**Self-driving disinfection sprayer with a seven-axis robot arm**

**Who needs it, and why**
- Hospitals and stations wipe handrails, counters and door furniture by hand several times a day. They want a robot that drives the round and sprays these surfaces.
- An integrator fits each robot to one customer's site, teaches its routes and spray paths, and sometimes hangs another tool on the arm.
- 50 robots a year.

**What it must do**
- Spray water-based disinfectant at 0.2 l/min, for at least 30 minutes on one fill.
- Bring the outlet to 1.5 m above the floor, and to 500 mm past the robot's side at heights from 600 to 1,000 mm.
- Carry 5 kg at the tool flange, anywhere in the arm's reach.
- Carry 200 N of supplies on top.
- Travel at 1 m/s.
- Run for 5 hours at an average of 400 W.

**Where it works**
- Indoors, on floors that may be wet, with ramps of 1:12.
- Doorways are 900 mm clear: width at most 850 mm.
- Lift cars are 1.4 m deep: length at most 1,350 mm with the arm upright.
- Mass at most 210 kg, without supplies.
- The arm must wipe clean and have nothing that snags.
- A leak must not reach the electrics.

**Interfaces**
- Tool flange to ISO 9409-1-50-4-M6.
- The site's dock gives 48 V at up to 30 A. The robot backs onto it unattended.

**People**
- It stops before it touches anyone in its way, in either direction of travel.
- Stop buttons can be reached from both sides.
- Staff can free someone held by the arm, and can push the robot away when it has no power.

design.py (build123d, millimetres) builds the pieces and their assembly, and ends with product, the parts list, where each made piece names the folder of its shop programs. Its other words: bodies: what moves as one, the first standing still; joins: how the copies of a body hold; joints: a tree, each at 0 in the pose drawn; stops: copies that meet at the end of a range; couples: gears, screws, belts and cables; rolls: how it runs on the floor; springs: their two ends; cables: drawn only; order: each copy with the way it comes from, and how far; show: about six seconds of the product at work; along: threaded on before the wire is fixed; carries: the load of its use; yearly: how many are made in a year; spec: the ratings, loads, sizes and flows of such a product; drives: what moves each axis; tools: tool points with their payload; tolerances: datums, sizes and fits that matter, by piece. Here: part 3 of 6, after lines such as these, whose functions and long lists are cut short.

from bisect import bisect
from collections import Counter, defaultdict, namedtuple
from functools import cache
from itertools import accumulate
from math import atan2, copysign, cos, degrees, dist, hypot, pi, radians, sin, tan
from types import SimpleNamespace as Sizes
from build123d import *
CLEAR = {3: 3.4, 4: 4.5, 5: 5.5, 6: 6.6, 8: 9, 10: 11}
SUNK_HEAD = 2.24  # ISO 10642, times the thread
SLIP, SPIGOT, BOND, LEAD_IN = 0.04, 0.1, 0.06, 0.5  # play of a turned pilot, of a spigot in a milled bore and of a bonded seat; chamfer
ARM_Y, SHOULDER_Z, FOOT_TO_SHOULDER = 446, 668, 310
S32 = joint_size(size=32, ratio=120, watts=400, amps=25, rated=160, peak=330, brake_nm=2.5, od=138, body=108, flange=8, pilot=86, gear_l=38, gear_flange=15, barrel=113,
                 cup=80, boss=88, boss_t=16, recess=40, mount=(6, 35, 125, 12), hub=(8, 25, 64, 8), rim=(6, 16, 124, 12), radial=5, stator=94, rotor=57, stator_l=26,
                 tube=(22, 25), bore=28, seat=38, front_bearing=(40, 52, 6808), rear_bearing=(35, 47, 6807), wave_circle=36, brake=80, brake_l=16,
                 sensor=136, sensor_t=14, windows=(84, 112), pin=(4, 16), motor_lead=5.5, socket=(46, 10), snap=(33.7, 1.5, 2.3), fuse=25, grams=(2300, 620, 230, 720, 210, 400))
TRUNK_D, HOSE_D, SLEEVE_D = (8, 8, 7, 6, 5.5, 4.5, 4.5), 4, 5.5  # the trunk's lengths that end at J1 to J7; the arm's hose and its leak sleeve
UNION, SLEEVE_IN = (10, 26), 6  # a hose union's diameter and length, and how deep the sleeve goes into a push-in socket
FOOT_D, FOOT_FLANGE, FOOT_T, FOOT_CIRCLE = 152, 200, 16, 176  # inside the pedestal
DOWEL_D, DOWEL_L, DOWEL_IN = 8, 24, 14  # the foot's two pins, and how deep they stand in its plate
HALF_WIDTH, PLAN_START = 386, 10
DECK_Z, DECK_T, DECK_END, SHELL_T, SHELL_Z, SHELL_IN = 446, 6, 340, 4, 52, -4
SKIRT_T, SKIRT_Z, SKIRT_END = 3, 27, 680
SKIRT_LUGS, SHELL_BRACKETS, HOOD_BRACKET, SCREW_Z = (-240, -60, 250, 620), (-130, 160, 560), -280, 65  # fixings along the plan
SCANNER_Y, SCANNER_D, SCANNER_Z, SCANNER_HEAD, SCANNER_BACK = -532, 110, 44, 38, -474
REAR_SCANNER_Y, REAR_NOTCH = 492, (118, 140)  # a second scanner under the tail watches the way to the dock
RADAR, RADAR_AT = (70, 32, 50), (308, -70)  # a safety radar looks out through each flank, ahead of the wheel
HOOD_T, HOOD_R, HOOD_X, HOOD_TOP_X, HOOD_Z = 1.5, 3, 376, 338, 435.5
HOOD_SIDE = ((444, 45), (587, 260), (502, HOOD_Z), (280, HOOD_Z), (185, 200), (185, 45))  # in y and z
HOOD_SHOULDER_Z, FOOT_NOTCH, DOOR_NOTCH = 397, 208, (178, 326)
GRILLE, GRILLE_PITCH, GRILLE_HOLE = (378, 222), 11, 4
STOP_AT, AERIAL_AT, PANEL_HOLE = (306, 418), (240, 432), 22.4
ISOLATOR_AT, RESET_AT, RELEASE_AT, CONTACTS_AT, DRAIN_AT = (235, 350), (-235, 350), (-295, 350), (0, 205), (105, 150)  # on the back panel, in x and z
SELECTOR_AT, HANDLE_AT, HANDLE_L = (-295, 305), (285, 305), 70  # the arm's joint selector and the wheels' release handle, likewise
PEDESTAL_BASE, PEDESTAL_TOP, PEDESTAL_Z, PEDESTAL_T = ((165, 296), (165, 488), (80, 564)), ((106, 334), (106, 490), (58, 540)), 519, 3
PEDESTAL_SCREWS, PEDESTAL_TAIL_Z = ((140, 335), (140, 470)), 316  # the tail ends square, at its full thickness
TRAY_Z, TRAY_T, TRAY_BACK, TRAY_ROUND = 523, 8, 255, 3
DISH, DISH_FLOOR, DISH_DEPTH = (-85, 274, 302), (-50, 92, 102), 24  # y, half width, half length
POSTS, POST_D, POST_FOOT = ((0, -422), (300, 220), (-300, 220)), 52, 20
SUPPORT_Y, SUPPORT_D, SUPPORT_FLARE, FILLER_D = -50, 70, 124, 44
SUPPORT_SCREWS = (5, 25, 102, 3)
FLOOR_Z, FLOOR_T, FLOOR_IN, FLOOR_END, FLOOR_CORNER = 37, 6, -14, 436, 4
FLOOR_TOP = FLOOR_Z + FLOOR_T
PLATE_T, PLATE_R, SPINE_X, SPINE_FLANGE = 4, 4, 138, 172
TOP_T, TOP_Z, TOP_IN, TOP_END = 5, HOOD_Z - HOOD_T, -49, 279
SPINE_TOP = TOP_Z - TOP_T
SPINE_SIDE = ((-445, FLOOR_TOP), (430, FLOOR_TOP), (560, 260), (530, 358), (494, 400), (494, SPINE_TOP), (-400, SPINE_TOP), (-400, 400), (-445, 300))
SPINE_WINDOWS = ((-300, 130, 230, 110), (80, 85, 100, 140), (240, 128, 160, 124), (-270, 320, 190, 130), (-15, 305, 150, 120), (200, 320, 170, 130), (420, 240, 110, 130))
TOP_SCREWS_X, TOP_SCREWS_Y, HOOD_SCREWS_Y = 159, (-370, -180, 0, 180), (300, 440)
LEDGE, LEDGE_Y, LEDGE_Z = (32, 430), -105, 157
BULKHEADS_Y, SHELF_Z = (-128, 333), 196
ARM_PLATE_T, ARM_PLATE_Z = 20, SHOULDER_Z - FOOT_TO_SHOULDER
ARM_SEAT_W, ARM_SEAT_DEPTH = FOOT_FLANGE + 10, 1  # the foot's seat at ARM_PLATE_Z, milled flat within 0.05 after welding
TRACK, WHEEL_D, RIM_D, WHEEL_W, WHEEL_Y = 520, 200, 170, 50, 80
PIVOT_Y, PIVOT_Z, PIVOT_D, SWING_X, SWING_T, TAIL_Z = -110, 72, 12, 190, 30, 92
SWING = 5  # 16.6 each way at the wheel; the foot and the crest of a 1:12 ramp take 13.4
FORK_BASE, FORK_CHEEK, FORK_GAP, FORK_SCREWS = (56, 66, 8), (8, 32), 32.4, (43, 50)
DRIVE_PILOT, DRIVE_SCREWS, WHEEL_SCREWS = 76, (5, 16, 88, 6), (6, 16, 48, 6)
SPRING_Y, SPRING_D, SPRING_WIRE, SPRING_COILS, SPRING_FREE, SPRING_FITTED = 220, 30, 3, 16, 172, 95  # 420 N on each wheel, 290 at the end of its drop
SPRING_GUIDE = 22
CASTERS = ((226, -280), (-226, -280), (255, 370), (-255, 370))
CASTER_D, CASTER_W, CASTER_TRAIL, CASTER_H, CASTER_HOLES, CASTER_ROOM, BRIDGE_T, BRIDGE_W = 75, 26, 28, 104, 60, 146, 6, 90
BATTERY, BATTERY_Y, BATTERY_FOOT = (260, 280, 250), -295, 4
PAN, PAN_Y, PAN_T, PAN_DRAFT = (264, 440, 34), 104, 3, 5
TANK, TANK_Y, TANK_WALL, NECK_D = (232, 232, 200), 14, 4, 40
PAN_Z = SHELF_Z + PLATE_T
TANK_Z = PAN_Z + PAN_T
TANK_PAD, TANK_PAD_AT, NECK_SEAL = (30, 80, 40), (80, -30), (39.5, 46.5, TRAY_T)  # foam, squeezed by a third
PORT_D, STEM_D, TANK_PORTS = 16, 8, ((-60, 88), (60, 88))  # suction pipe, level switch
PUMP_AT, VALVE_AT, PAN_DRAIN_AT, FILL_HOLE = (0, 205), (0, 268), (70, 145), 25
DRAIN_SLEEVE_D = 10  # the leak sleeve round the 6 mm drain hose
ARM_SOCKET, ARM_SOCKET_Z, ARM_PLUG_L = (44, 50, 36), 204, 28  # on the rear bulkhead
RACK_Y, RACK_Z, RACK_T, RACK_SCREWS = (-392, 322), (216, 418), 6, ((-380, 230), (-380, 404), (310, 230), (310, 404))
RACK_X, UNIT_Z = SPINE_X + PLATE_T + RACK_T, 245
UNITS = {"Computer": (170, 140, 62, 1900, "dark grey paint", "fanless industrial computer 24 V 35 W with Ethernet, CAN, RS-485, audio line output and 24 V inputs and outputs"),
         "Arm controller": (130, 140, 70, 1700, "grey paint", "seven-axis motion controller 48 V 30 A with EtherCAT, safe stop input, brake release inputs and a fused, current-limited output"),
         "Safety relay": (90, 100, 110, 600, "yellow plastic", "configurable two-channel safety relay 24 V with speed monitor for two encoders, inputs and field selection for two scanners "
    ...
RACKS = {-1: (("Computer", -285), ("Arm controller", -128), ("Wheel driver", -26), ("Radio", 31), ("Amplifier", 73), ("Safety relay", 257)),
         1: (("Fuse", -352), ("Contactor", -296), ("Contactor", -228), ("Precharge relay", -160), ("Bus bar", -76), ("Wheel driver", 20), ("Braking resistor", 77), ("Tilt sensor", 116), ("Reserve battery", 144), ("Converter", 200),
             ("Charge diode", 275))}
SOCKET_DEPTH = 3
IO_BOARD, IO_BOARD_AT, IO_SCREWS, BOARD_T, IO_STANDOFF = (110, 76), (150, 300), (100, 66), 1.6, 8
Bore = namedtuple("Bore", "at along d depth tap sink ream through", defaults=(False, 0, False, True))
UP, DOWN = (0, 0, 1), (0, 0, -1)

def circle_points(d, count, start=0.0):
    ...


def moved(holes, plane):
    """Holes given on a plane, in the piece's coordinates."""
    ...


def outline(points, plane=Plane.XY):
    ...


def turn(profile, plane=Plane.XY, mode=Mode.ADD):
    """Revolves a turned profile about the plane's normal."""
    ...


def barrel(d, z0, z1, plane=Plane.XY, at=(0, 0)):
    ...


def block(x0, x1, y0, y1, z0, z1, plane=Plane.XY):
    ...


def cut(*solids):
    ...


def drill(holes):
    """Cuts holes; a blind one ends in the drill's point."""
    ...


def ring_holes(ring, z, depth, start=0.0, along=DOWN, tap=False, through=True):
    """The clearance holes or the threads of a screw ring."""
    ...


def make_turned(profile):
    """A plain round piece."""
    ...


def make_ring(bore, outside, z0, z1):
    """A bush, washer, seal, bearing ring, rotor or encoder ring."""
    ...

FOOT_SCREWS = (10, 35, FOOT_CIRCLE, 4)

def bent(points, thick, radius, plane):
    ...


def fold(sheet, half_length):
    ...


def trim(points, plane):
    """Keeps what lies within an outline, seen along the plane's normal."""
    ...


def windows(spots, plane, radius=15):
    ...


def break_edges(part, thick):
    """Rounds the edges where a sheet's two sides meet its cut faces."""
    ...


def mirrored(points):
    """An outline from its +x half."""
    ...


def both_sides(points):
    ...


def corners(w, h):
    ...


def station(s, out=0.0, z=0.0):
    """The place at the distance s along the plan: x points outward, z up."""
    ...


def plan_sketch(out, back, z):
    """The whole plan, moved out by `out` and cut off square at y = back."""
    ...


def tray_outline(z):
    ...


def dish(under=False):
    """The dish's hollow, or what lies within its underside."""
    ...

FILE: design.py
def tray_holes():
    return [Bore((*p, TRAY_Z), DOWN, CLEAR[6], TRAY_T, sink=SUNK_HEAD * 6) for p in POSTS]


def make_tray():
    with BuildPart() as part:
        extrude(tray_outline(TRAY_Z - TRAY_T), TRAY_T)
        fillet(part.edges().group_by(Axis.Z)[0] + part.edges().group_by(Axis.Z)[-1], TRAY_ROUND)
        add(dish(True))
        cut(dish(), barrel(FILLER_D + 1, 0, 600, at=(0, SUPPORT_Y)))
        drill(tray_holes())
    return part.part


def post_profile():
    """z = 0 is the top plate; its shoulder holds the deck down."""
    deck, top = DECK_Z - TOP_Z, TRAY_Z - TRAY_T - TOP_Z
    return [(0, 0), (POST_FOOT, 0, LEAD_IN), (POST_FOOT, deck), (POST_D, deck, LEAD_IN), (POST_D, top, LEAD_IN), (0, top)]


def post_holes():
    return [Bore((0, 0, 0), UP, 8, 18, True, through=False), Bore((0, 0, TRAY_Z - TRAY_T - TOP_Z), DOWN, 6, 14, True, through=False)]


def make_post():
    with BuildPart() as part:
        turn(post_profile())
        drill(post_holes())
    return part.part


SUPPORT_TOP = TRAY_Z - TRAY_T - DISH_DEPTH


def support_profile():
    """It props the tray's middle. The tank's neck rises through it"""
    deck, top = DECK_Z - TOP_Z, SUPPORT_TOP - TOP_Z
    return [(FILLER_D, 0, 1), (SUPPORT_D - 10, 0, LEAD_IN), (SUPPORT_D - 10, deck), (SUPPORT_FLARE, deck), (SUPPORT_FLARE, deck + 5, 2), (SUPPORT_D + 16, deck + 5),
            (SUPPORT_D, deck + 13), (SUPPORT_D, top, LEAD_IN), (FILLER_D, top, 1)]


def support_holes():
    return [h._replace(sink=SUNK_HEAD * 5) for h in ring_holes(SUPPORT_SCREWS, DECK_Z - TOP_Z + 5, 5, 90)]


def make_support():
    with BuildPart() as part:
        turn(support_profile())
        drill(support_holes())
    return part.part


def make_filler_plug():
    """Its bead snaps under the lip of the tank's neck, and its brim covers the tray's hole."""
    hole, lip = FILL_HOLE, -TANK_WALL
    with BuildPart() as part:
        turn([(hole - 6, lip - 5), (hole + 1.4, lip - 5, 1.5), (hole + 1.4, lip - 1), (hole + 0.6, lip), (hole + 0.6, 0),
              (FILLER_D + 6, 0), (FILLER_D + 6, 2.5, 1.5), (0, 2.5), (0, -1), (hole - 6, -1)])
    return part.part


def make_pad():
    with BuildPart() as part:
        turn([(0, -6), (16.8, -6), (20, 0), (0, 0)])
    return part.part


# ---------------------------------------------------------------- The rear box and the pedestal
HOOD_MIDDLE = [(HOOD_X - HOOD_T / 2, 40), (HOOD_X - HOOD_T / 2, HOOD_SHOULDER_Z), (HOOD_TOP_X, HOOD_Z - HOOD_T / 2)]


def hood_sheet(side):
    return bent([(side * x, z) for x, z in (*HOOD_MIDDLE, (FOOT_NOTCH / 2, HOOD_MIDDLE[-1][1]))], HOOD_T, HOOD_R, Plane.XZ)


def back_y(z):
    """The rear box's back at the height z."""
    (y0, z0), (y1, z1) = HOOD_SIDE[:2] if z < HOOD_SIDE[1][1] else HOOD_SIDE[1:3]
    return y0 + (y1 - y0) * (z - z0) / (z1 - z0)


PANEL_IN = 3
PANEL = bent([(back_y(z) - PANEL_IN, z) for z in (HOOD_SIDE[0][1] + 1, HOOD_SIDE[1][1], TOP_Z - 0.4)], HOOD_T, HOOD_R, Plane.YZ)


def on_panel(x, z):
    """A place on the back panel's outside; its z points out."""
    slope = back_y(z + 1) - back_y(z)
    return Plane((x, back_y(z) - PANEL_IN, z), (1, 0, 0), (0, 1, -slope)).offset(HOOD_T / 2)


def grille_points():
    return [(GRILLE[0] + y, GRILLE[1] + z) for ring in range(5) for y, z in circle_points(2 * ring * GRILLE_PITCH, 6 * ring or 1)]


def make_hood(side):
    """One side of the rear box. The gap between the two lets the box slide off past the arm's foot"""
    with BuildPart() as part:
        fold(hood_sheet(side), 600)
        trim([*HOOD_SIDE[:2], (back_y(TOP_Z - 1), TOP_Z - 1), (back_y(TOP_Z - 1), 440), (HOOD_SIDE[3][0], 440), (HOOD_SIDE[3][0], 380), *HOOD_SIDE[4:]], Plane.YZ)
        cut(*[barrel(d, 420, 450, at=p) for d, spots in ((PANEL_HOLE, [STOP_AT]), (12.4, [AERIAL_AT]), (5, PEDESTAL_SCREWS)) for p in both_sides(spots)])
        cut(*[barrel(GRILLE_HOLE, -400, 400, Plane.YZ, p) for p in grille_points()], barrel(5, -400, 400, Plane.YZ, (PLAN_START - HOOD_BRACKET, SCREW_Z)))
        break_edges(part, HOOD_T)
    return part.part


def make_back_panel():
    inner = HOOD_X - HOOD_T - 0.1
    with BuildPart() as part:
        fold(PANEL, 400)
        trim(mirrored([(inner, 0), (inner, HOOD_SHOULDER_Z - 2), (HOOD_TOP_X - 6, HOOD_Z + 4)]), Plane.XZ)
        cut(block(-DOOR_NOTCH[0] / 2, DOOR_NOTCH[0] / 2, -200, 0, -5, 5, on_panel(0, DOOR_NOTCH[1])), block(-REAR_NOTCH[0] / 2, REAR_NOTCH[0] / 2, 0, 200, -5, 5, on_panel(0, REAR_NOTCH[1])))
        cut(*[barrel(PANEL_HOLE, -5, 5, on_panel(*at)) for at in (ISOLATOR_AT, RESET_AT, RELEASE_AT, SELECTOR_AT, HANDLE_AT, DRAIN_AT)], barrel(30, -5, 5, on_panel(*CONTACTS_AT)))
        cut(*[barrel(CLEAR[5], -5, 5, on_panel(*CONTACTS_AT), (x, 0)) for x in (-50, 50)])
        break_edges(part, HOOD_T)
    return part.part


def pedestal_loft(wall):
    rings = ((PEDESTAL_BASE, PEDESTAL_TAIL_Z - wall), (PEDESTAL_BASE, HOOD_Z), (PEDESTAL_TOP, PEDESTAL_Z - wall))
    return Solid.make_loft([Wire.make_polygon([(x, y, z) for x, y in mirrored([(a[0] - 1.2 * wall, a[1] + wall), (b[0] - 1.2 * wall, b[1] - wall / 2), (c[0] - wall / 2, c[1] - wall)])])
                            for (a, b, c), z in rings], True)


def make_pedestal(side):
    """Half of the cover round the arm's foot."""
    with BuildPart() as part:
        add(pedestal_loft(0))
        chamfer(part.edges().group_by(Axis.Z)[-1], 2)
        cut(pedestal_loft(PEDESTAL_T).cut(*[barrel(14, HOOD_Z, 600, at=p) for p in PEDESTAL_SCREWS]))
        extrude(outline([(200, 280), (back_y(280) + 0.5, 280), (back_y(HOOD_Z) + 1.5, HOOD_Z), (200, HOOD_Z)], Plane.YZ), 200, both=True, mode=Mode.SUBTRACT)
        cut(block(-200, 0.15, 200, 600, 200, 600), barrel(FOOT_D + 5, 500, 600, at=(0, ARM_Y)))
        cut(*[barrel(8.5, HOOD_Z + 4, 600, at=p).fuse(barrel(CLEAR[4], 400, HOOD_Z + 4, at=p)) for p in PEDESTAL_SCREWS])
        if side < 0:
            mirror(part.part, Plane.YZ, mode=Mode.REPLACE)
    return part.part


def make_stop_body():
    """z = 0 is the panel's outside, as for all units that sit in a panel."""
    return make_turned([(0, -46), (22, -46), (22, 0), (62, 0), (60, 7, 2), (0, 7)])


def make_stop_head():
    return make_turned([(0, 7), (24, 7), (24, 11), (40, 11), (40, 23, 3), (0, 24)])


def make_panel_nut(d):
    return make_ring(d, d + 8, -5, 0)


def make_dome_aerial():
    with BuildPart() as part:
        with Locations((0, 0, 16)):
            Sphere(23)
        split(bisect_by=Plane.XY.offset(2))
        turn([(0, -12), (12, -12), (12, 0), (58, 0), (58, 5, 2), (0, 5)])
    return part.part


def make_isolator():
    with BuildPart() as part:
        turn([(0, -40), (22, -40), (22, 0), (54, 0), (54, 8, 2), (0, 8)])
        add(block(-22, 22, -5, 5, 8, 24))
    return part.part


def make_panel_button():
    return make_turned([(0, -40), (22, -40), (22, 0), (30, 0), (30, 10, 1), (24, 10), (24, 7), (0, 7)])


def make_joint_selector():
    """With its key."""
    with BuildPart() as part:
        turn([(0, -50), (22, -50), (22, 0), (30, 0), (30, 10, 1), (0, 10)])
        add(block(-10, 10, -1.2, 1.2, 10, 26))
    return part.part


def make_release_guide():
    return make_turned([(0, -HANDLE_L), (22, -HANDLE_L), (22, 0), (30, 0), (30, 6, 1), (8, 6), (8, -30), (0, -30)])


def make_release_handle():
    """Pulled and turned, it stays out."""
    with BuildPart() as part:
        add([barrel(8, -30, 18), barrel(12, -28, 28, Plane.YZ, (0, 20))])
    return part.part


def make_drain_coupling():
    """It takes hose and sleeve in sockets of their own, and six holes lead from the sleeve to the outside."""
    d, end = DRAIN_SLEEVE_D, SLEEVE_IN - 24
    with BuildPart() as part:
        turn([(0, end + 5), (6, end + 5), (6, end), (d, end), (d, -24), (d + 6, -24), (d + 6, -12), (22, -12), (22, 0), (28, 0), (28, 14, 1), (12, 14), (12, 2), (0, 2)])
        drill([Bore((x, y, end), UP, 1.6, 2 - end) for x, y in circle_points(8, 6)])
    return part.part


CONTACT_THREADS = [Bore((x, 0, 0), UP, 5, 10, True) for x in (-50, 50)]


def make_charging_contacts():
    with BuildPart() as part:
        add([block(-70, 70, -22, 22, 0, 14), barrel(28, -12, 0), block(-60, -12, -14, 14, 14, 17), block(12, 60, -14, 14, 14, 17)])
        drill(CONTACT_THREADS)
    return part.part


def make_speaker():
    return make_turned([(96, 0), (106, 0), (106, 4), (56, 20), (56, 32), (0, 32), (0, 16), (40, 16)])


# ---------------------------------------------------------------- The chassis
def battery_screws():
    return [(x, BATTERY_Y + y) for x, y in corners(BATTERY[0] - 60, BATTERY[1] + 20)]


def lug_places():
    return [station(s, -SKIRT_T - 0.15 * (s > 0), FLOOR_Z) for s in SKIRT_LUGS]


SWING_MIDDLE = SWING_X + SWING_T / 2


def floor_threads():
    forks = both_sides([(SWING_MIDDLE + x, PIVOT_Y + y) for x, y in corners(*FORK_SCREWS)])
    return [Bore((*p, FLOOR_TOP), DOWN, 6, FLOOR_T, True) for p in forks + battery_screws()]


def make_floor():
    with BuildPart() as part:
        extrude(plan_sketch(FLOOR_IN, FLOOR_END, FLOOR_Z), FLOOR_T)
        cut(barrel(SCANNER_D + 4, 0, 50, at=(0, SCANNER_Y)), *[barrel(CASTER_ROOM, 0, 50, at=p) for p in CASTERS])
        cut(*[barrel(CLEAR[6], 0, 50, at=p) for p in both_sides([(SWING_MIDDLE, SPRING_Y)])])
        wells = [(side * (TRACK / 2 - 7), WHEEL_Y, WHEEL_W + 106, WHEEL_D + 12) for side in (1, -1)]
        windows([*wells, (0, 100, 180, 300), *[(x, FLOOR_END, 110, 60) for x, y in CASTERS if y > 0]], Plane.XY, 6)
        uprights = part.edges().filter_by(Axis.Z).group_by(Axis.Y, tol_digits=2)
        fillet(uprights[0] + uprights[-2] + uprights[-1], FLOOR_CORNER)  # the corners at the scanner's notch and along the tail
        break_edges(part, FLOOR_T)
        drill(floor_threads())
    return part.part


def spine_sheet(side):
    x = SPINE_X + PLATE_T / 2
    return bent([(side * x, FLOOR_TOP), (side * x, SPINE_TOP - PLATE_T / 2), (side * SPINE_FLANGE, SPINE_TOP - PLATE_T / 2)], PLATE_T, PLATE_R, Plane.XZ)


def spine_holes(side):
    wall = [Bore((side * (SPINE_X + PLATE_T), y, z), (-side, 0, 0), 4, PLATE_T, True) for y, z in RACK_SCREWS]
    return wall + [Bore((side * TOP_SCREWS_X, y, SPINE_TOP), DOWN, 4, PLATE_T, True) for y in TOP_SCREWS_Y + HOOD_SCREWS_Y]


def make_spine(side):
    with BuildPart() as part:
        fold(spine_sheet(side), 600)
        trim(SPINE_SIDE, Plane.YZ)
        windows(SPINE_WINDOWS, Plane.YZ)
        drill(spine_holes(side))
    return part.part


def socket_threads(y=0.0, z=0.0):
    """For the arm's socket, in a bulkhead that stands at y and z."""
    return [Bore((side * (ARM_SOCKET[0] / 2 + 7) - S32.socket[0], y + PLATE_T, z + ARM_SOCKET_Z - FLOOR_TOP), (0, -1, 0), 4, PLATE_T, True) for side in (1, -1)]


def make_bulkhead():
    """It stands on z = 0, between the spines."""
    with BuildPart() as part:
        add(block(-SPINE_X, SPINE_X, 0, PLATE_T, 0, ARM_PLATE_Z - FLOOR_TOP))
        windows([(0, 80, 190, 110), (0, 232, 190, 90)], Plane.XZ)
        drill(socket_threads())
    return part.part


def wet_screws():
    return [(at[0] + x, at[1] + y) for at, spots in ((PUMP_AT, corners(70, 76)), (VALVE_AT, ((-32, 0), (32, 0)))) for x, y in spots]


def shelf_threads():
    return [Bore((*p, PAN_Z), DOWN, 4, PLATE_T, True) for p in wet_screws()]


def make_shelf():
    with BuildPart() as part:
        add(block(-SPINE_X, SPINE_X, BULKHEADS_Y[0] + PLATE_T, BULKHEADS_Y[1], SHELF_Z, PAN_Z))
        windows([(0, TANK_Y - 45, 150, 120)], Plane.XY)
        cut(barrel(38, SHELF_Z, PAN_Z, at=PAN_DRAIN_AT))
        drill(shelf_threads())
    return part.part


def arm_plate_outline():
    front = BULKHEADS_Y[1] + PLATE_T
    return mirrored([(SPINE_X, front), (SPINE_X, 515), (80, 520), (40, 552)])


def arm_plate_holes():
    at, thick = Plane((0, ARM_Y, ARM_PLATE_Z)), ARM_PLATE_T - ARM_SEAT_DEPTH
    return moved(ring_holes(FOOT_SCREWS, 0, thick, 45, tap=True) + [Bore((x, y, 0), DOWN, DOWEL_D, thick, ream=True) for x, y in circle_points(FOOT_CIRCLE, 2)], at)


ARM_PLATE_BORE = 116


def arm_seat():
    """What the mill takes off under the foot. It runs out at both ends of the plate, and keeps clear of the welds to the spines."""
    ys = [y for _, y in arm_plate_outline()]
    return block(-ARM_SEAT_W / 2, ARM_SEAT_W / 2, min(ys) - 1, max(ys) + 1, ARM_PLATE_Z, ARM_PLATE_Z + ARM_SEAT_DEPTH + 1)


def make_arm_plate():
    with BuildPart() as part:
        extrude(outline(arm_plate_outline(), Plane.XY.offset(ARM_PLATE_Z + ARM_SEAT_DEPTH)), ARM_PLATE_T, dir=DOWN)
        cut(barrel(ARM_PLATE_BORE, 0, 500, at=(0, ARM_Y)))
        cut(arm_seat())
        drill(arm_plate_holes())
    return part.part


def top_screw_holes(rows):
    return [Bore((*p, TOP_Z), DOWN, CLEAR[4], TOP_T, sink=SUNK_HEAD * 4) for p in both_sides([(TOP_SCREWS_X, y) for y in rows])]


def top_plate_holes():
    studs = [Bore((*p, TOP_Z), DOWN, 8, TOP_T, True) for p in POSTS]
    return studs + [Bore((x, y + SUPPORT_Y, TOP_Z), DOWN, 5, TOP_T, True) for x, y in circle_points(*SUPPORT_SCREWS[2:], 90)] + top_screw_holes(TOP_SCREWS_Y)


def make_top_plate():
    """It ends short of the rear box, and lifts off to free battery, tank and pump."""
    with BuildPart() as part:
        extrude(plan_sketch(TOP_IN, TOP_END, SPINE_TOP), TOP_T)
        cut(barrel(FILLER_D, 420, 450, at=(0, SUPPORT_Y)))
        windows([(0, -250, 220, 200), (0, 100, 220, 140), (228, -70, 80, 200), (-228, -70, 80, 200)], Plane.XY, 25)
        drill(top_plate_holes())
    return part.part


def hood_plate_holes():
    return [Bore((*p, TOP_Z), DOWN, 4, TOP_T, True) for p in both_sides(PEDESTAL_SCREWS)] + top_screw_holes(HOOD_SCREWS_Y)


def make_hood_plate():
    with BuildPart() as part:
        add(block(-SPINE_FLANGE, SPINE_FLANGE, HOOD_SIDE[3][0], 492, SPINE_TOP, TOP_Z))
        cut(barrel(FOOT_NOTCH, 420, 450, at=(0, ARM_Y)), block(-FOOT_NOTCH / 2, FOOT_NOTCH / 2, ARM_Y, 600, 420, 450))
        drill(hood_plate_holes())
    return part.part


def make_cable_ledge():
    """The looms are tied to it, clear of the swinging wheel drive."""
    with BuildPart() as part:
        with BuildSketch():
            Rectangle(*LEDGE)
            with GridLocations(16, 80, 2, 6):
                SlotOverall(12, 5, rotation=90, mode=Mode.SUBTRACT)
        extrude(amount=PLATE_T)
    return part.part


COVER_BRACKET = bent([(-30, PLATE_T / 2), (-PLATE_T / 2, PLATE_T / 2), (-PLATE_T / 2, SCREW_Z - FLOOR_TOP + 9)], PLATE_T, PLATE_R, Plane.XZ)
BRACKET_THREAD = Bore((0, 0, SCREW_Z - FLOOR_TOP), (-1, 0, 0), 4, PLATE_T, True)


def make_cover_bracket():
    with BuildPart() as part:
        fold(COVER_BRACKET, 11)
        drill([BRACKET_THREAD])
    return part.part


SCANNER_SCREWS = [(x, 104) for x in (-20, 20)]


def make_scanner_plate():
    """Its slots set the scanner level."""
    with BuildPart() as part:
        add(block(-40, 40, SCANNER_BACK, SCANNER_BACK + 4, FLOOR_TOP, 122))
        with BuildSketch(Plane.XZ.offset(-SCANNER_BACK)):
            with Locations(*SCANNER_SCREWS):
                SlotOverall(10, CLEAR[5], rotation=90)
        extrude(amount=10, both=True, mode=Mode.SUBTRACT)
    return part.part


def scanner_threads():
    return [Bore((x, SCANNER_BACK, z), (0, -1, 0), 5, 10, True) for x, z in SCANNER_SCREWS]


def make_scanner():
    """It hangs head down."""
    with BuildPart() as part:
        turn([(0, SCANNER_Z), (SCANNER_D - 8, SCANNER_Z), (SCANNER_D, SCANNER_Z + 5), (SCANNER_D, SCANNER_Z + 13), (SCANNER_D - 12, SCANNER_Z + 17), (SCANNER_D - 18, SCANNER_Z + SCANNER_HEAD), (0, SCANNER_Z + SCANNER_HEAD)],
             Plane((0, SCANNER_Y, 0)))
        cut(make_ring(SCANNER_D - 3, SCANNER_D + 1, SCANNER_Z + 8, SCANNER_Z + 10).moved(Pos(0, SCANNER_Y, 0)))
        add(block(-31, 31, SCANNER_Y - 30, SCANNER_BACK, SCANNER_Z + SCANNER_HEAD, 132))
        drill(scanner_threads())
    return part.part

def make_radar():
    """It takes a scanner's plate and screws."""
    (wide, deep, high), z = RADAR, SCANNER_SCREWS[0][1]
    with BuildPart() as part:
        add(block(-wide / 2, wide / 2, SCANNER_BACK - deep, SCANNER_BACK, z - high / 2 + 4, z + high / 2 + 4))
        fillet(part.edges().filter_by(Axis.Y), 5)
        drill(scanner_threads())
    return part.part


BRIDGE = bent(mirrored([(CASTER_ROOM / 2 + 7, FLOOR_TOP), (CASTER_ROOM / 2 + 7, CASTER_H + BRIDGE_T / 2)]), BRIDGE_T, 6, Plane.YZ)
BRIDGE_THREADS = [Bore((*p, CASTER_H + BRIDGE_T), DOWN, 6, BRIDGE_T, True) for p in corners(CASTER_HOLES, CASTER_HOLES)]


def make_caster_bridge():
    with BuildPart() as part:
        fold(BRIDGE, BRIDGE_W / 2)
        drill(BRIDGE_THREADS)
    return part.part


def make_caster_plate():
    with BuildPart() as part:
        with BuildSketch(Plane.XY.offset(CASTER_H - 4)):
            RectangleRounded(CASTER_HOLES + 18, CASTER_HOLES + 18, 8)
            with Locations(*corners(CASTER_HOLES, CASTER_HOLES)):
                Circle(CLEAR[6] / 2, mode=Mode.SUBTRACT)
        extrude(amount=4)
        add([barrel(54, CASTER_H - 10, CASTER_H - 4), barrel(14, CASTER_H - 20, CASTER_H - 10), barrel(26, CASTER_H - 23, CASTER_H - 20)])
    return part.part


def make_caster_fork():
    top, axle = CASTER_H - 10.05, (CASTER_TRAIL, CASTER_D / 2)
    with BuildPart() as part:
        turn([(14.1, top - 9.9), (56, top - 9.9), (56, top), (14.1, top)])
        for x in (CASTER_W / 2 + 1, -CASTER_W / 2 - 4):
            extrude(outline([(-20, top - 5), (20, top - 5), (axle[0] + 12, axle[1] - 9), (axle[0] - 10, axle[1] - 9)], Plane.YZ.offset(x)), 3, dir=(1, 0, 0))
        add(barrel(10, -CASTER_W / 2 - 2, CASTER_W / 2 + 2, Plane.YZ, axle))
    return part.part


def make_caster_wheel():
    with BuildPart() as part:
        turn([(10.1, -CASTER_W / 2 - 0.9), (20, -CASTER_W / 2 - 0.9), (20, -CASTER_W / 2), (CASTER_D, -CASTER_W / 2, 3), (CASTER_D, CASTER_W / 2, 3), (20, CASTER_W / 2),
              (20, CASTER_W / 2 + 0.9), (10.1, CASTER_W / 2 + 0.9)], Plane((0, CASTER_TRAIL, CASTER_D / 2), (0, 1, 0), (1, 0, 0)))
    return part.part


# ---------------------------------------------------------------- The sprung drive wheels
FORK_OUT, FORK_TOP = FORK_GAP / 2 + FORK_CHEEK[0], PIVOT_Z + 14
FORK_BORE = Bore((FORK_OUT, PIVOT_Y, PIVOT_Z), (-1, 0, 0), PIVOT_D, 2 * FORK_OUT, ream=True)
FORK_HOLES = [Bore((x, PIVOT_Y + y, FLOOR_TOP + FORK_BASE[2]), DOWN, CLEAR[6], FORK_BASE[2]) for x, y in corners(*FORK_SCREWS)]


def make_swing_fork():
    """Both cheeks are milled in one set-up and reamed in line; the arm has 0.4 of end play between them."""
    with BuildPart() as part:
        with BuildSketch(Plane((0, PIVOT_Y, FLOOR_TOP))):
            Rectangle(*FORK_BASE[:2])
        extrude(amount=FORK_BASE[2])
        with BuildSketch(Plane((0, PIVOT_Y, FLOOR_TOP))):
            with GridLocations(FORK_GAP + FORK_CHEEK[0], 0, 2, 1):
                Rectangle(*FORK_CHEEK)
        extrude(amount=FORK_TOP - FLOOR_TOP)
        drill([FORK_BORE, *FORK_HOLES])
    return part.part


SWING_END = SPRING_Y + 20
SWING_LOW = FLOOR_TOP + (SWING_END - PIVOT_Y) * sin(radians(SWING))  # its tail meets the floor at the end of its drop
AXLE = Plane((0, WHEEL_Y, WHEEL_D / 2), (0, 1, 0), (1, 0, 0))


def swing_arm_sketch():
    """In y and z."""
    hub = WHEEL_D / 2
    with BuildSketch() as sketch:
        with BuildLine():
            Polyline((PIVOT_Y - 18, PIVOT_Z - 15), (WHEEL_Y - 25, hub - 50), (WHEEL_Y + 25, hub - 50), (WHEEL_Y + 70, SWING_LOW), (SWING_END, SWING_LOW), (SWING_END, TAIL_Z),
                     (WHEEL_Y + 90, TAIL_Z), (WHEEL_Y + 36, hub + 52), (WHEEL_Y - 32, hub + 52), (PIVOT_Y - 18, PIVOT_Z + 16), close=True)
        make_face()
        fillet([v for v in sketch.vertices() if v.X < SWING_END - 1], 12)
    return sketch.sketch


def swing_arm_holes():
    """The drive's threads go right through, so that one arm serves both sides."""
    return [*moved(ring_holes(DRIVE_SCREWS, SWING_T / 2, SWING_T, tap=True), AXLE), Bore((SWING_T / 2, PIVOT_Y, PIVOT_Z), (-1, 0, 0), PIVOT_D + 2, SWING_T, ream=True)]


POST_BORE = Bore((0, SPRING_Y + 1, TAIL_Z), DOWN, 18, TAIL_Z - SWING_LOW)


def make_swing_arm():
    with BuildPart() as part:
        extrude(Plane.YZ * swing_arm_sketch(), SWING_T / 2, both=True)
        cut(barrel(DRIVE_PILOT, -50, 50, AXLE))
        drill([*swing_arm_holes(), POST_BORE])
    return part.part


def make_pivot_bush():
    """z = 0 is the face under its collar."""
    return make_turned([(PIVOT_D + 0.04, -12), (PIVOT_D + 2, -12), (PIVOT_D + 2, 0), (20, 0), (20, 1), (PIVOT_D + 0.04, 1)])


PIN_GRIP, CLIP_GROOVE, CLIP_T = 2 * FORK_OUT + 0.4, 9, 1.1


def pivot_pin_profile():
    return [(0, -PIN_GRIP - 2.5), (3, -PIN_GRIP - 4), (PIVOT_D - 0.02, -PIN_GRIP - 4, 0.8), (PIVOT_D - 0.02, 0), (18, 0), (18, 3, LEAD_IN), (0, 3)]


def make_pivot_pin():
    with BuildPart() as part:
        turn(pivot_pin_profile())
        cut(make_ring(CLIP_GROOVE, 20, -PIN_GRIP - CLIP_T - 0.05, -PIN_GRIP))
    return part.part


def make_e_clip():
    with BuildPart() as part:
        add(barrel(18.8, 0, CLIP_T))
        cut(barrel(CLIP_GROOVE, 0, CLIP_T), block(0, 12, -3.85, 3.85, 0, CLIP_T))
    return part.part


def spring_post_profile():
    """Its head takes the spring, and its shoulder ends the swing arm's rise."""
    rise, head = radians(SWING), TAIL_Z + SPRING_FITTED
    stop = PIVOT_Z + round((SPRING_Y + SPRING_GUIDE / 2 - PIVOT_Y) * tan(rise) + (TAIL_Z - PIVOT_Z) / cos(rise), 1)
    return [(0, FLOOR_TOP), (12, FLOOR_TOP, LEAD_IN), (12, stop), (SPRING_GUIDE, stop), (SPRING_GUIDE, head), (32, head), (32, head + 5, 1), (0, head + 5)]


SPRING_POST_THREAD = Bore((0, 0, FLOOR_TOP), UP, 6, 14, True, through=False)


def make_spring_post():
    with BuildPart() as part:
        turn(spring_post_profile())
        drill([SPRING_POST_THREAD])
    return part.part


def make_spring():
    return make_ring(SPRING_D - 2 * SPRING_WIRE, SPRING_D, 0, SPRING_FITTED)


DRIVE_SOCKET, DRIVE_FACE, HUB_FACE = 44, SWING_X + SWING_T, TRACK / 2 + 10
BOWDEN_STOP, BOWDEN_D, BOWDEN_R = (20, 26.5, 57), 5, 50  # where the release cable leaves the drive; its diameter and the radius of its bends


def make_wheel_drive():
    """Socket, encoder, brake, motor and planetary gearbox; z runs outward from the robot's middle. The brake has a hand release lever and a stop for its cable."""
    x, y, z = BOWDEN_STOP
    with BuildPart() as part:
        turn([(0, 52), (56, 52, 3), (56, 78), (68, 78), (68, 178), (DRIVE_PILOT - SLIP, 178, 1), (DRIVE_PILOT - SLIP, DRIVE_FACE), (100, DRIVE_FACE), (100, DRIVE_FACE + 6),
              (72, DRIVE_FACE + 6), (72, HUB_FACE - 9), (40.1, HUB_FACE - 9), (40.1, HUB_FACE - 30), (50, HUB_FACE - 30), (50, HUB_FACE - 36), (0, HUB_FACE - 36)])
        add([barrel(20, DRIVE_SOCKET, 52), block(-8, 0, 20, 36, z - 2, z + 2), block(x - 6, x, 12, y + 4, z - 4, z + 4)])
        drill(ring_holes(DRIVE_SCREWS, DRIVE_FACE + 6, 6))
    return part.part


WHEEL_THREADS = ring_holes(WHEEL_SCREWS, HUB_FACE, 8.9, tap=True)


def make_wheel_hub():
    with BuildPart() as part:
        turn([(0, HUB_FACE - 35.9), (49.9, HUB_FACE - 35.9), (49.9, HUB_FACE - 30.1), (40, HUB_FACE - 30.1), (40, HUB_FACE - 8.9), (64, HUB_FACE - 8.9), (64, HUB_FACE),
              (30 - SLIP, HUB_FACE), (30 - SLIP, HUB_FACE + 4, LEAD_IN), (0, HUB_FACE + 4)])
        drill(WHEEL_THREADS)
    return part.part


WHEEL_IN, WHEEL_OUT = (TRACK - WHEEL_W) / 2, (TRACK + WHEEL_W) / 2


def make_wheel():
    with BuildPart() as part:
        turn([(30, HUB_FACE, LEAD_IN), (RIM_D - 16, HUB_FACE), (RIM_D - 16, WHEEL_IN), (RIM_D, WHEEL_IN), (RIM_D, WHEEL_OUT), (RIM_D - 16, WHEEL_OUT), (RIM_D - 16, HUB_FACE + 8), (30, HUB_FACE + 8)])
        drill(ring_holes(WHEEL_SCREWS, HUB_FACE + 8, 8))
    return part.part


def make_tyre():
    return make_turned([(RIM_D, WHEEL_IN), (WHEEL_D, WHEEL_IN, 4), (WHEEL_D, WHEEL_OUT, 4), (RIM_D, WHEEL_OUT)])


# ---------------------------------------------------------------- Battery, electrics and the liquid's way
def make_battery():
    """With two lifting handles."""
    w, long, h = BATTERY
    with BuildPart() as part:
        add(block(-w / 2, w / 2, BATTERY_Y - long / 2, BATTERY_Y + long / 2, FLOOR_TOP, FLOOR_TOP + h))
        fillet(part.edges().filter_by(Axis.Z), 10)
        add(block(-w / 2 + 15, w / 2 - 15, BATTERY_Y - long / 2 - 20, BATTERY_Y + long / 2 + 20, FLOOR_TOP, FLOOR_TOP + BATTERY_FOOT))
        for y in (BATTERY_Y - 90, BATTERY_Y + 90):
            add(block(-60, 60, y - 8, y + 8, FLOOR_TOP + h, FLOOR_TOP + h + 40).cut(block(-50, 50, y - 8, y + 8, FLOOR_TOP + h, FLOOR_TOP + h + 30)))
        drill([Bore((*p, FLOOR_TOP + BATTERY_FOOT), DOWN, CLEAR[6], BATTERY_FOOT) for p in battery_screws()])
    return part.part


def unit_ears(name):
    return [(0, -7), (0, UNITS[name][1] + 7)]


def make_unit(name):
    """A case with two ears, on z = 0; its terminals and keyed sockets lie in a recess of the face y = 0, which looks down."""
    w, h, deep = UNITS[name][:3]
    with BuildPart() as part:
        add(block(-w / 2, w / 2, 0, h, 0, deep))
        chamfer(part.edges().group_by(Axis.Z)[-1], 2)
        add(block(-12, 12, -14, h + 14, 0, 3))
        cut(block(2 - w / 2, w / 2 - 2, 0, SOCKET_DEPTH, 4, min(deep - 3, 52)))
        if h > 120:
            cut(*[block(x - 2, x + 2, 0, h, deep - 8, deep) for x in range(-w // 2 + 10, w // 2 - 8, 10)])
        drill([Bore((*p, 3), DOWN, CLEAR[4], 3) for p in unit_ears(name)])
    return part.part


def make_arm_socket():
    """z = 0 is the bulkhead's face."""
    w, deep, h = ARM_SOCKET
    with BuildPart() as part:
        add([block(-w / 2, w / 2, -h / 2, h / 2, 0, deep), block(-w / 2 - 14, w / 2 + 14, -10, 10, 0, 3)])
        cut(make_arm_plug())
        drill([Bore((side * (w / 2 + 7), 0, 3), DOWN, CLEAR[4], 3) for side in (1, -1)])
    return part.part


def make_arm_plug():
    deep = ARM_SOCKET[1]
    with BuildPart() as part:
        turn([(0, deep - 12), (20, deep - 12, 1), (20, deep), (28, deep), (28, deep + 18, 2), (16, deep + 18), (16, deep + ARM_PLUG_L), (0, deep + ARM_PLUG_L)])
        add(block(-1.5, 1.5, 0, 11.5, deep - 10, deep))
    return part.part


def rack_face(side, y=0.0, z=0.0):
    return Plane((side * RACK_X, y, z), (0, side, 0), (side, 0, 0))


def rack_threads(side):
    ears = [h for name, y in RACKS[side] for h in moved([Bore((*p, 0), DOWN, 4, RACK_T, True) for p in unit_ears(name)], rack_face(side, y, UNIT_Z))]
    return ears + moved([Bore((*p, 0), DOWN, 3, RACK_T, True) for p in corners(*IO_SCREWS) if side < 0], rack_face(side, *IO_BOARD_AT))


def make_rack(side):
    with BuildPart() as part:
        with BuildSketch(Plane.YZ.offset(side * (RACK_X - RACK_T / 2))):
            with Locations((sum(RACK_Y) / 2, sum(RACK_Z) / 2)):
                RectangleRounded(RACK_Y[1] - RACK_Y[0], RACK_Z[1] - RACK_Z[0], 6)
            with Locations(*RACK_SCREWS):
                Circle(CLEAR[4] / 2, mode=Mode.SUBTRACT)
        extrude(amount=RACK_T / 2, both=True)
        drill(rack_threads(side))
    return part.part


def tub(size, y, z0, z1, radius, taper, shrink=0.0):
    """A rounded box whose sides lean in toward z0."""
    with BuildPart() as part:
        for z, less in ((z0, (z1 - z0) * tan(radians(taper))), (z1, 0)):
            with BuildSketch(Plane.XY.offset(z)):
                with Locations((0, y)):
                    RectangleRounded(size[0] - 2 * (less + shrink), size[1] - 2 * (less + shrink), radius - less - shrink)
        loft(ruled=True)
        fillet(part.edges().group_by(Axis.Z)[0], 9 - shrink)
    return part.part


def pan_room(run_out=0.0):
    wider = run_out * tan(radians(PAN_DRAFT))
    return tub([v + 2 * wider for v in PAN[:2]], PAN_Y, TANK_Z, PAN_Z + PAN[2] + run_out, 24 + wider, PAN_DRAFT, PAN_T)


def pan_holes():
    return [Bore((*p, TANK_Z), DOWN, CLEAR[4], PAN_T) for p in wet_screws()]


PAN_DRAIN_HOLE = Bore((*PAN_DRAIN_AT, TANK_Z), DOWN, PANEL_HOLE, PAN_T)


def make_pan_drain():
    """z = 0 is the pan's floor."""
    return make_turned([(10, -28), (13, -28, 1), (13, -12), (22, -12), (22, 0), (28, 0), (28, 1.5, 1), (10, 1.5)])


def make_drip_pan():
    with BuildPart() as part:
        add(tub(PAN, PAN_Y, PAN_Z, PAN_Z + PAN[2], 24, PAN_DRAFT))
        cut(pan_room())
        drill([*pan_holes(), PAN_DRAIN_HOLE])
    return part.part


NECK_TOP = TRAY_Z - DISH_DEPTH + 3


def tank_body(wall=0.0):
    """Its sides lean in from the parting, the plane x = 0."""
    (w, long, h), lean = TANK, TANK[0] / 2 * tan(radians(1))
    with BuildPart() as part:
        for x, less in ((-w / 2 + wall, lean), (0, 0), (w / 2 - wall, lean)):
            with BuildSketch(Plane.YZ.offset(x)):
                with Locations((TANK_Y, TANK_Z + h / 2)):
                    RectangleRounded(long - 2 * (less + wall), h - 2 * (less + wall), 24 - less - wall)
        loft(ruled=True)
        fillet(part.edges().group_by(Axis.X)[0] + part.edges().group_by(Axis.X)[-1], 16 - wall)
        neck, root, mitre = NECK_D - 2 * wall, TANK_Z + h + 5 - wall * tan(pi / 8), 5 - wall * (1 - tan(pi / 8))
        turn([(0, root - 12), (neck + 16, root - 12), (neck + 16, root - 8), (neck, root), (neck, NECK_TOP - wall, mitre), (0, NECK_TOP - wall)], Plane((0, SUPPORT_Y, 0)))
    return part.part


def tank_holes():
    return [Bore((0, SUPPORT_Y, NECK_TOP), DOWN, FILL_HOLE, TANK_WALL + 3), *[Bore((*p, TANK_Z + TANK[2]), DOWN, PORT_D, TANK_WALL + 3) for p in TANK_PORTS]]


def make_tank():
    with BuildPart() as part:
        add(tank_body())
        cut(tank_body(TANK_WALL))
        drill(tank_holes())
    return part.part


def make_tank_pad():
    """It hangs under the top plate, and presses the tank into its pan."""
    with BuildPart() as part:
        Box(*TANK_PAD, align=(Align.CENTER, Align.CENTER, Align.MAX))
    return part.part


def make_neck_seal():
    return make_ring(*NECK_SEAL[:2], 0, NECK_SEAL[2])


BARB_TOP = 12


def make_suction_pipe():
    """With the strainer at its foot and a barb for the 6 x 4 hose; z = 0 is the tank's top."""
    deep = TANK[2] - 7
    return make_turned([(3, -deep), (15, -deep), (15, -deep + 40), (STEM_D, -deep + 40), (STEM_D, 4, LEAD_IN), (4.2, 4), (4.2, 8), (5, 8), (4, BARB_TOP), (3, BARB_TOP)])


def make_level_switch():
    deep = TANK[2] - 16
    return make_turned([(0, -deep), (15, -deep), (15, -deep + 24), (STEM_D, -deep + 24), (STEM_D, 4, LEAD_IN), (0, 4)])


def make_grommet():
    bore, outside = STEM_D - 0.4, PORT_D + 0.9
    return make_turned([(bore, -8), (outside, -8, 1), (outside, 0), (24, 0), (24, 3, 1), (bore, 3)])


PUMP_Z = 42


def make_pump():
    """A diaphragm head with two ports on top, and its motor, along x."""
    axis = Plane((0, 0, PUMP_Z), (0, 1, 0), (1, 0, 0))
    with BuildPart() as part:
        add([block(-45, 45, -45, 45, 0, 4), block(-30, 30, -18, 18, 4, 20), barrel(58, -40, 75, axis), block(-90, -40, -32, 32, 10, 74)])
        add([barrel(10, 74, 84, at=(-65, y)) for y in (-20, 20)])
        drill([Bore((*p, 4), DOWN, CLEAR[4], 4) for p in corners(70, 76)])
    return part.part


def make_valve():
    with BuildPart() as part:
        add([block(-40, 40, -12, 12, 0, 4), block(-20, 20, -14, 14, 4, 70), barrel(26, 70, 104)])
        drill([Bore((x, 0, 4), DOWN, CLEAR[4], 4) for x in (-32, 32)])
    return part.part


def make_hose_union():
    """Like the spray head's fitting, it takes hose and sleeve in sockets of their own, and passes a leak on from sleeve to sleeve."""
    d, end = UNION[0], UNION[1] / 2
    return make_turned([(SLEEVE_D, -end), (d, -end, 1), (d, end, 1), (SLEEVE_D, end), (SLEEVE_D, end - SLEEVE_IN), (2.5, end - SLEEVE_IN), (2.5, SLEEVE_IN - end), (SLEEVE_D, SLEEVE_IN - end)])


# ---------------------------------------------------------------- Where each copy stands, on which body, and in which order it goes in
places, bodies, order, joins, cables = defaultdict(list), defaultdict(list), [], [], []
bodies["platform"] = []
ORIGIN, X, Y = Location(), Vector(1, 0, 0), Vector(0, 1, 0)
FLIP = Rot(180, 0, 0)


def point(frame, p):
    return [round(v, 3) for v in (frame * Pos(p)).position]


def way(frame, v):
    return [round(c, 6) for c in ((frame * Pos(v)).position - frame.position).normalized()]


def stand(name, body, *spots):
    """Adds copies of a piece, and gives their names."""
    first = len(places[name])
    places[name] += spots
    copies = [f"{name}-{first + k + 1}" for k in range(len(spots))]
    bodies[body] += copies
    return copies


def step(steps, copies, frame=ORIGIN, come=None, travel=0):
    steps.append({"put": copies, **({"from": way(frame, come), "travel": travel} if come else {})})
    return copies[0]


def fit(steps, name, body, frame, come=None, travel=0):
    """One copy, which comes from the direction `come` of its own frame."""
    return step(steps, stand(name, body, frame), frame, come, travel)


def screw_in(steps, kind, d, length, body, frame, holes, travel=None, wet=False):
    """A screw in each hole, its head at the hole's mouth. Screws that lie parallel go in at one step.
    All are locked: by medium thread lock, or by a dry nylon patch where they pass through plastic. Those that the disinfectant wets are A4."""
    lots = defaultdict(list)
    for h in holes:
        at = frame * Plane(h.at, z_dir=-Vector(h.along)).location
        lots[tuple(way(at, UP))].append(at)
    for spots in lots.values():
        step(steps, stand(f"{kind} screw M{d}x{length}" + " stainless" * wet, body, *spots), spots[0], UP, travel or length + 40)


def raised(holes, by):
    return [h._replace(at=tuple(Vector(h.at) - Vector(h.along) * by)) for h in holes]


def group(steps, name, inner, frame, come, travel):
    steps.append({"group": name, "steps": inner})
    step(steps, [f"@{name}"], frame, come, travel)


def join(kind, a, *others):
    """Pressed bushes, dowels, shaft seals and inner rings are drawn at nominal size; their grip lies in their tolerance classes"""
    joins.extend([a, b, kind] for b in others)


def cable(d, finish, *corners_on_bodies, radius=None):
    """A cable through corners (body, point), rounded to a little over three diameters if no radius is given. Ends and straight runs stay as given."""
    through, points = [], [Vector(p) for _, p in corners_on_bodies]
    for k, (body, _) in enumerate(corners_on_bodies):
        into, out = (points[max(k, 1)] - points[max(k, 1) - 1]).normalized(), (points[min(k + 1, len(points) - 1)] - points[min(k, len(points) - 2)]).normalized()
        half = radians(into.get_angle(out)) / 2
        r, middle = radius or 3.05 * d, (into + out).normalized()
        bend = [(points[k] - into * r * tan(half), into), (points[k] + (out - into).normalized() * r * (1 / cos(half) - 1), middle), (points[k] + out * r * tan(half), out)] if half > 0.01 else [(points[k], into)]
        through += [[body, [round(v, 2) for v in p], [round(v, 4) for v in heading]] for p, heading in bend]
    cables.append({"d": d, "finish": finish, "through": through})


def lead(d, finish, *points, body="platform", frame=ORIGIN):
    cable(d, finish, *[(body, point(frame, p)) for p in points])


# The welded chassis: MAG fillet welds, stitched
P = "platform"
floor = fit(order, "Floor", P, ORIGIN)
spines = [fit(order, f"Spine {name}", P, ORIGIN, UP, 400) for name in ("left", "right")]
bulkheads = [fit(order, "Bulkhead", P, Pos(0, y, FLOOR_TOP), UP, 400) for y in BULKHEADS_Y]
shelf = fit(order, "Shelf", P, ORIGIN, UP, 250)
scanners = (ORIGIN, Pos(0, REAR_SCANNER_Y + SCANNER_Y, 0) * Rot(0, 0, 180))
radars = tuple(Pos(side * RADAR_AT[0], RADAR_AT[1], 0) * Rot(0, 0, 90 * side) * Pos(0, -SCANNER_BACK, 0) for side in (1, -1))
join("weld", floor, *bulkheads, *[fit(order, "Scanner plate", P, at, UP, 400) for at in scanners + radars])
arm_plate = fit(order, "Arm plate", P, ORIGIN, UP, 110)
for spine in spines:
    join("weld", spine, floor, *bulkheads, shelf, arm_plate)
join("weld", arm_plate, bulkheads[1])
join("weld", floor, *[fit(order, "Caster bridge", P, Pos(x, y, 0) * Rot(0, 0, 90 * (y > 0)), UP, 400) for x, y in CASTERS])
for side, spine in zip((1, -1), spines):
    join("weld", spine, fit(order, "Cable ledge", P, Pos(side * (SPINE_X + PLATE_T + LEDGE[0] / 2), LEDGE_Y, LEDGE_Z), X * side, 260))


def on_side(plane, side):
    """A place on the left side, or its like on the right."""
    return Plane((side * plane.origin.X, plane.origin.Y, plane.origin.Z), (side * plane.x_dir.X, plane.x_dir.Y, 0), UP).location


shell_brackets = [on_side(station(s, SHELL_IN - SHELL_T - 0.1 * (s > 0), FLOOR_TOP), side) for side in (1, -1) for s in SHELL_BRACKETS]
hood_brackets = [on_side(station(HOOD_BRACKET, HOOD_X - HOOD_T - HALF_WIDTH, FLOOR_TOP), side) for side in (1, -1)]
join("weld", floor, *[fit(order, "Cover bracket", P, at, UP, 400) for at in shell_brackets + hood_brackets])

# Radars, casters and drive wheels
for at in radars:
    fit(order, "Safety radar", P, at, -Y, 100)
    screw_in(order, "Cap", 5, 12, P, at, raised(scanner_threads(), 4), 40)
joints, couples, drives, stops, springs, axles = [], [], [], [], [], {}
for k, (x, y) in enumerate(CASTERS, 1):
    at = Pos(x, y, 0)
    step(order, stand("Caster plate", P, at) + stand("Caster fork", f"caster {k}", at) + stand("Caster wheel", f"caster wheel {k}", at), at, DOWN, 120)
    screw_in(order, "Cap", 6, 10, P, at, [Bore((*h.at[:2], CASTER_H - 4), UP, 6, 0) for h in BRIDGE_THREADS], 110)
    joints += [{"name": f"caster {k} swivel", "type": "hinge", "on": P, "moves": f"caster {k}", "at": [x, y, CASTER_H], "axis": UP},
               {"name": f"caster {k} wheel", "type": "hinge", "on": f"caster {k}", "moves": f"caster wheel {k}", "at": [x, y + CASTER_TRAIL, CASTER_D / 2], "axis": X}]
for side, name in ((1, "left"), (-1, "right")):
    swing, wheel, out, steps = f"{name} swing arm", f"{name} wheel", X * side, []
    middle, axle = Pos(side * SWING_MIDDLE, 0, 0), Plane(AXLE.origin, (0, 1, 0), out).location
    pivot = lambda x, toward=1: Plane((side * x, PIVOT_Y, PIVOT_Z), UP, out * toward).location
    arm = fit(steps, "Swing arm", swing, middle)
    join("press", arm, *[fit(steps, "Pivot bush", swing, pivot(x, toward), UP, 20) for x, toward in ((SWING_X, -1), (DRIVE_FACE, 1))])
    fit(steps, "Swing fork", P, middle, DOWN, 80)
    pin = fit(steps, "Pivot pin", P, pivot(SWING_MIDDLE + FORK_OUT), UP, 70)
    clip = step(steps, stand("Pivot clip", P, pivot(SWING_MIDDLE + FORK_OUT - PIN_GRIP - CLIP_T - 0.02) * Rot(0, 0, -90 * side)), ORIGIN, -Y, 60)
    join("snap", clip, pin)
    group(order, swing, steps, ORIGIN, UP, 400)
    screw_in(order, "Cap", 6, 16, P, middle, FORK_HOLES, 400)
    motor = stand("Wheel drive", swing, axle) + stand("Wheel hub", wheel, axle)
    axles[side] = axle
    step(order, motor, axle, UP, 340)
    screw_in(order, "Cap", *DRIVE_SCREWS[:2], swing, axle, ring_holes(DRIVE_SCREWS, DRIVE_FACE + 6, 0), 170)
    order.append({"put": stand("Wheel", wheel, axle) + stand("Tyre", wheel, axle), "path": [list(out * 42), [0, 0, -220]]})
    screw_in(order, "Cap", *WHEEL_SCREWS[:2], wheel, axle, raised(WHEEL_THREADS, 8), 120)
    at = middle * Pos(0, SPRING_Y, 0)
    spring = fit(order, "Wheel spring", P, at * Pos(0, 0, TAIL_Z), UP, 360)
    post = fit(order, "Spring post", P, at, UP, 400)
    screw_in(order, "Cap", 6, 16, P, at, [Bore((0, 0, FLOOR_Z), UP, 6, 0)])
    joints += [{"name": f"{name} suspension", "type": "hinge", "on": P, "moves": swing, "at": [side * SWING_MIDDLE, PIVOT_Y, PIVOT_Z], "axis": X, "range": [-SWING, SWING]},
               {"name": wheel, "type": "hinge", "on": swing, "moves": wheel, "at": [side * TRACK / 2, WHEEL_Y, WHEEL_D / 2], "axis": X}]
    stops += [{"joint": f"{name} suspension", "at": -SWING, "between": [arm, floor]}, {"joint": f"{name} suspension", "at": SWING, "between": [arm, post]}]
    springs.append({"copy": spring, "from": [P, point(at, (0, 0, TAIL_Z + SPRING_FITTED))], "to": [swing, point(at, (0, 0, TAIL_Z))]})
    drives.append({"joint": wheel, "by": motor, "rated": 20, "peak": 50, "speed": round(degrees(1000 / (WHEEL_D / 2))), "brake": True})

# Scanners, the arm's socket, battery, tank, pump and the two racks
for at in scanners:
    fit(order, "Scanner", P, at, -Y, 140)
    screw_in(order, "Cap", 5, 12, P, at, raised(scanner_threads(), 4), 25)
arm_socket = Plane((-S32.socket[0], BULKHEADS_Y[1] + PLATE_T, ARM_SOCKET_Z), X, Y).location
step(order, stand("Arm socket", P, arm_socket) + stand("Arm plug", P, arm_socket), arm_socket, UP, 240)
screw_in(order, "Cap", 4, 8, P, ORIGIN, raised(socket_threads(BULKHEADS_Y[1], FLOOR_TOP), 3), 240)
fit(order, "Battery", P, ORIGIN, UP, 400)
screw_in(order, "Cap", 6, 10, P, ORIGIN, [Bore((*p, FLOOR_TOP + BATTERY_FOOT), DOWN, 6, 0) for p in battery_screws()], 400)
steps = []
fit(steps, "Drip pan", P, ORIGIN)
fit(steps, "Pan drain", P, Pos(*PAN_DRAIN_AT, TANK_Z), UP, 70)
fit(steps, "Panel nut M22", P, Pos(*PAN_DRAIN_AT, PAN_Z), DOWN, 40)
group(order, "drip pan", steps, ORIGIN, UP, 270)
fit(order, "Pump", P, Pos(*PUMP_AT, TANK_Z), UP, 240)
fit(order, "Valve", P, Pos(*VALVE_AT, TANK_Z), UP, 240)
screw_in(order, "Cap", 4, 12, P, ORIGIN, raised(pan_holes(), 4), 240, wet=True)  # silicone sealant closes these holes in the pan; it is not drawn
tank = fit(order, "Tank", P, ORIGIN, UP, 240)
for name, port in zip(("Suction pipe", "Level switch"), TANK_PORTS):
    steps, at = [], Pos(*port, TANK_Z + TANK[2])
    stem = fit(steps, name, P, at)
    join("press", fit(steps, "Tank grommet", P, at, UP, 30), stem, tank)
    group(order, name.lower(), steps, at, UP, 250)
terminals = defaultdict(list)
for side, name in ((-1, "Control rack"), (1, "Power rack")):
    steps = []
    fit(steps, name, P, ORIGIN)
    for unit, y in RACKS[side]:
        at = rack_face(side, y, UNIT_Z).location
        fit(steps, unit, P, at, UP, 130)
        screw_in(steps, "Cap", 4, 8, P, at, [Bore((*p, 3), DOWN, 4, 0) for p in unit_ears(unit)], 130)
        terminals[unit].append(Vector(side * RACK_X, y, UNIT_Z))
    if side < 0:
        at = rack_face(side, *IO_BOARD_AT).location
        step(steps, stand("Board standoff", P, *[at * Pos(p) for p in corners(*IO_SCREWS)]), at, UP, 130)
        fit(steps, "Input and output board", P, at * Pos(0, 0, IO_STANDOFF), UP, 130)
        screw_in(steps, "Cap", 3, 5, P, at, [Bore((*p, IO_STANDOFF + BOARD_T), DOWN, 3, 0) for p in corners(*IO_SCREWS)], 130)
    group(order, name.lower(), steps, ORIGIN, X * side, 260)
    screw_in(order, "Cap", 4, 10, P, ORIGIN, [Bore((side * RACK_X, y, z), (-side, 0, 0), 4, 0) for y, z in RACK_SCREWS], 260)
steps = []
top_plate = fit(steps, "Top plate", P, ORIGIN)
tank_pads = stand("Tank pad", P, *[Pos(x, y, SPINE_TOP) for x, y in both_sides([TANK_PAD_AT])])
screw_in(steps, "Cap", 8, 20, P, ORIGIN, [Bore((*p, SPINE_TOP), UP, 8, 0) for p in POSTS])  # locked in the plate, heads below: the posts screw onto their ends
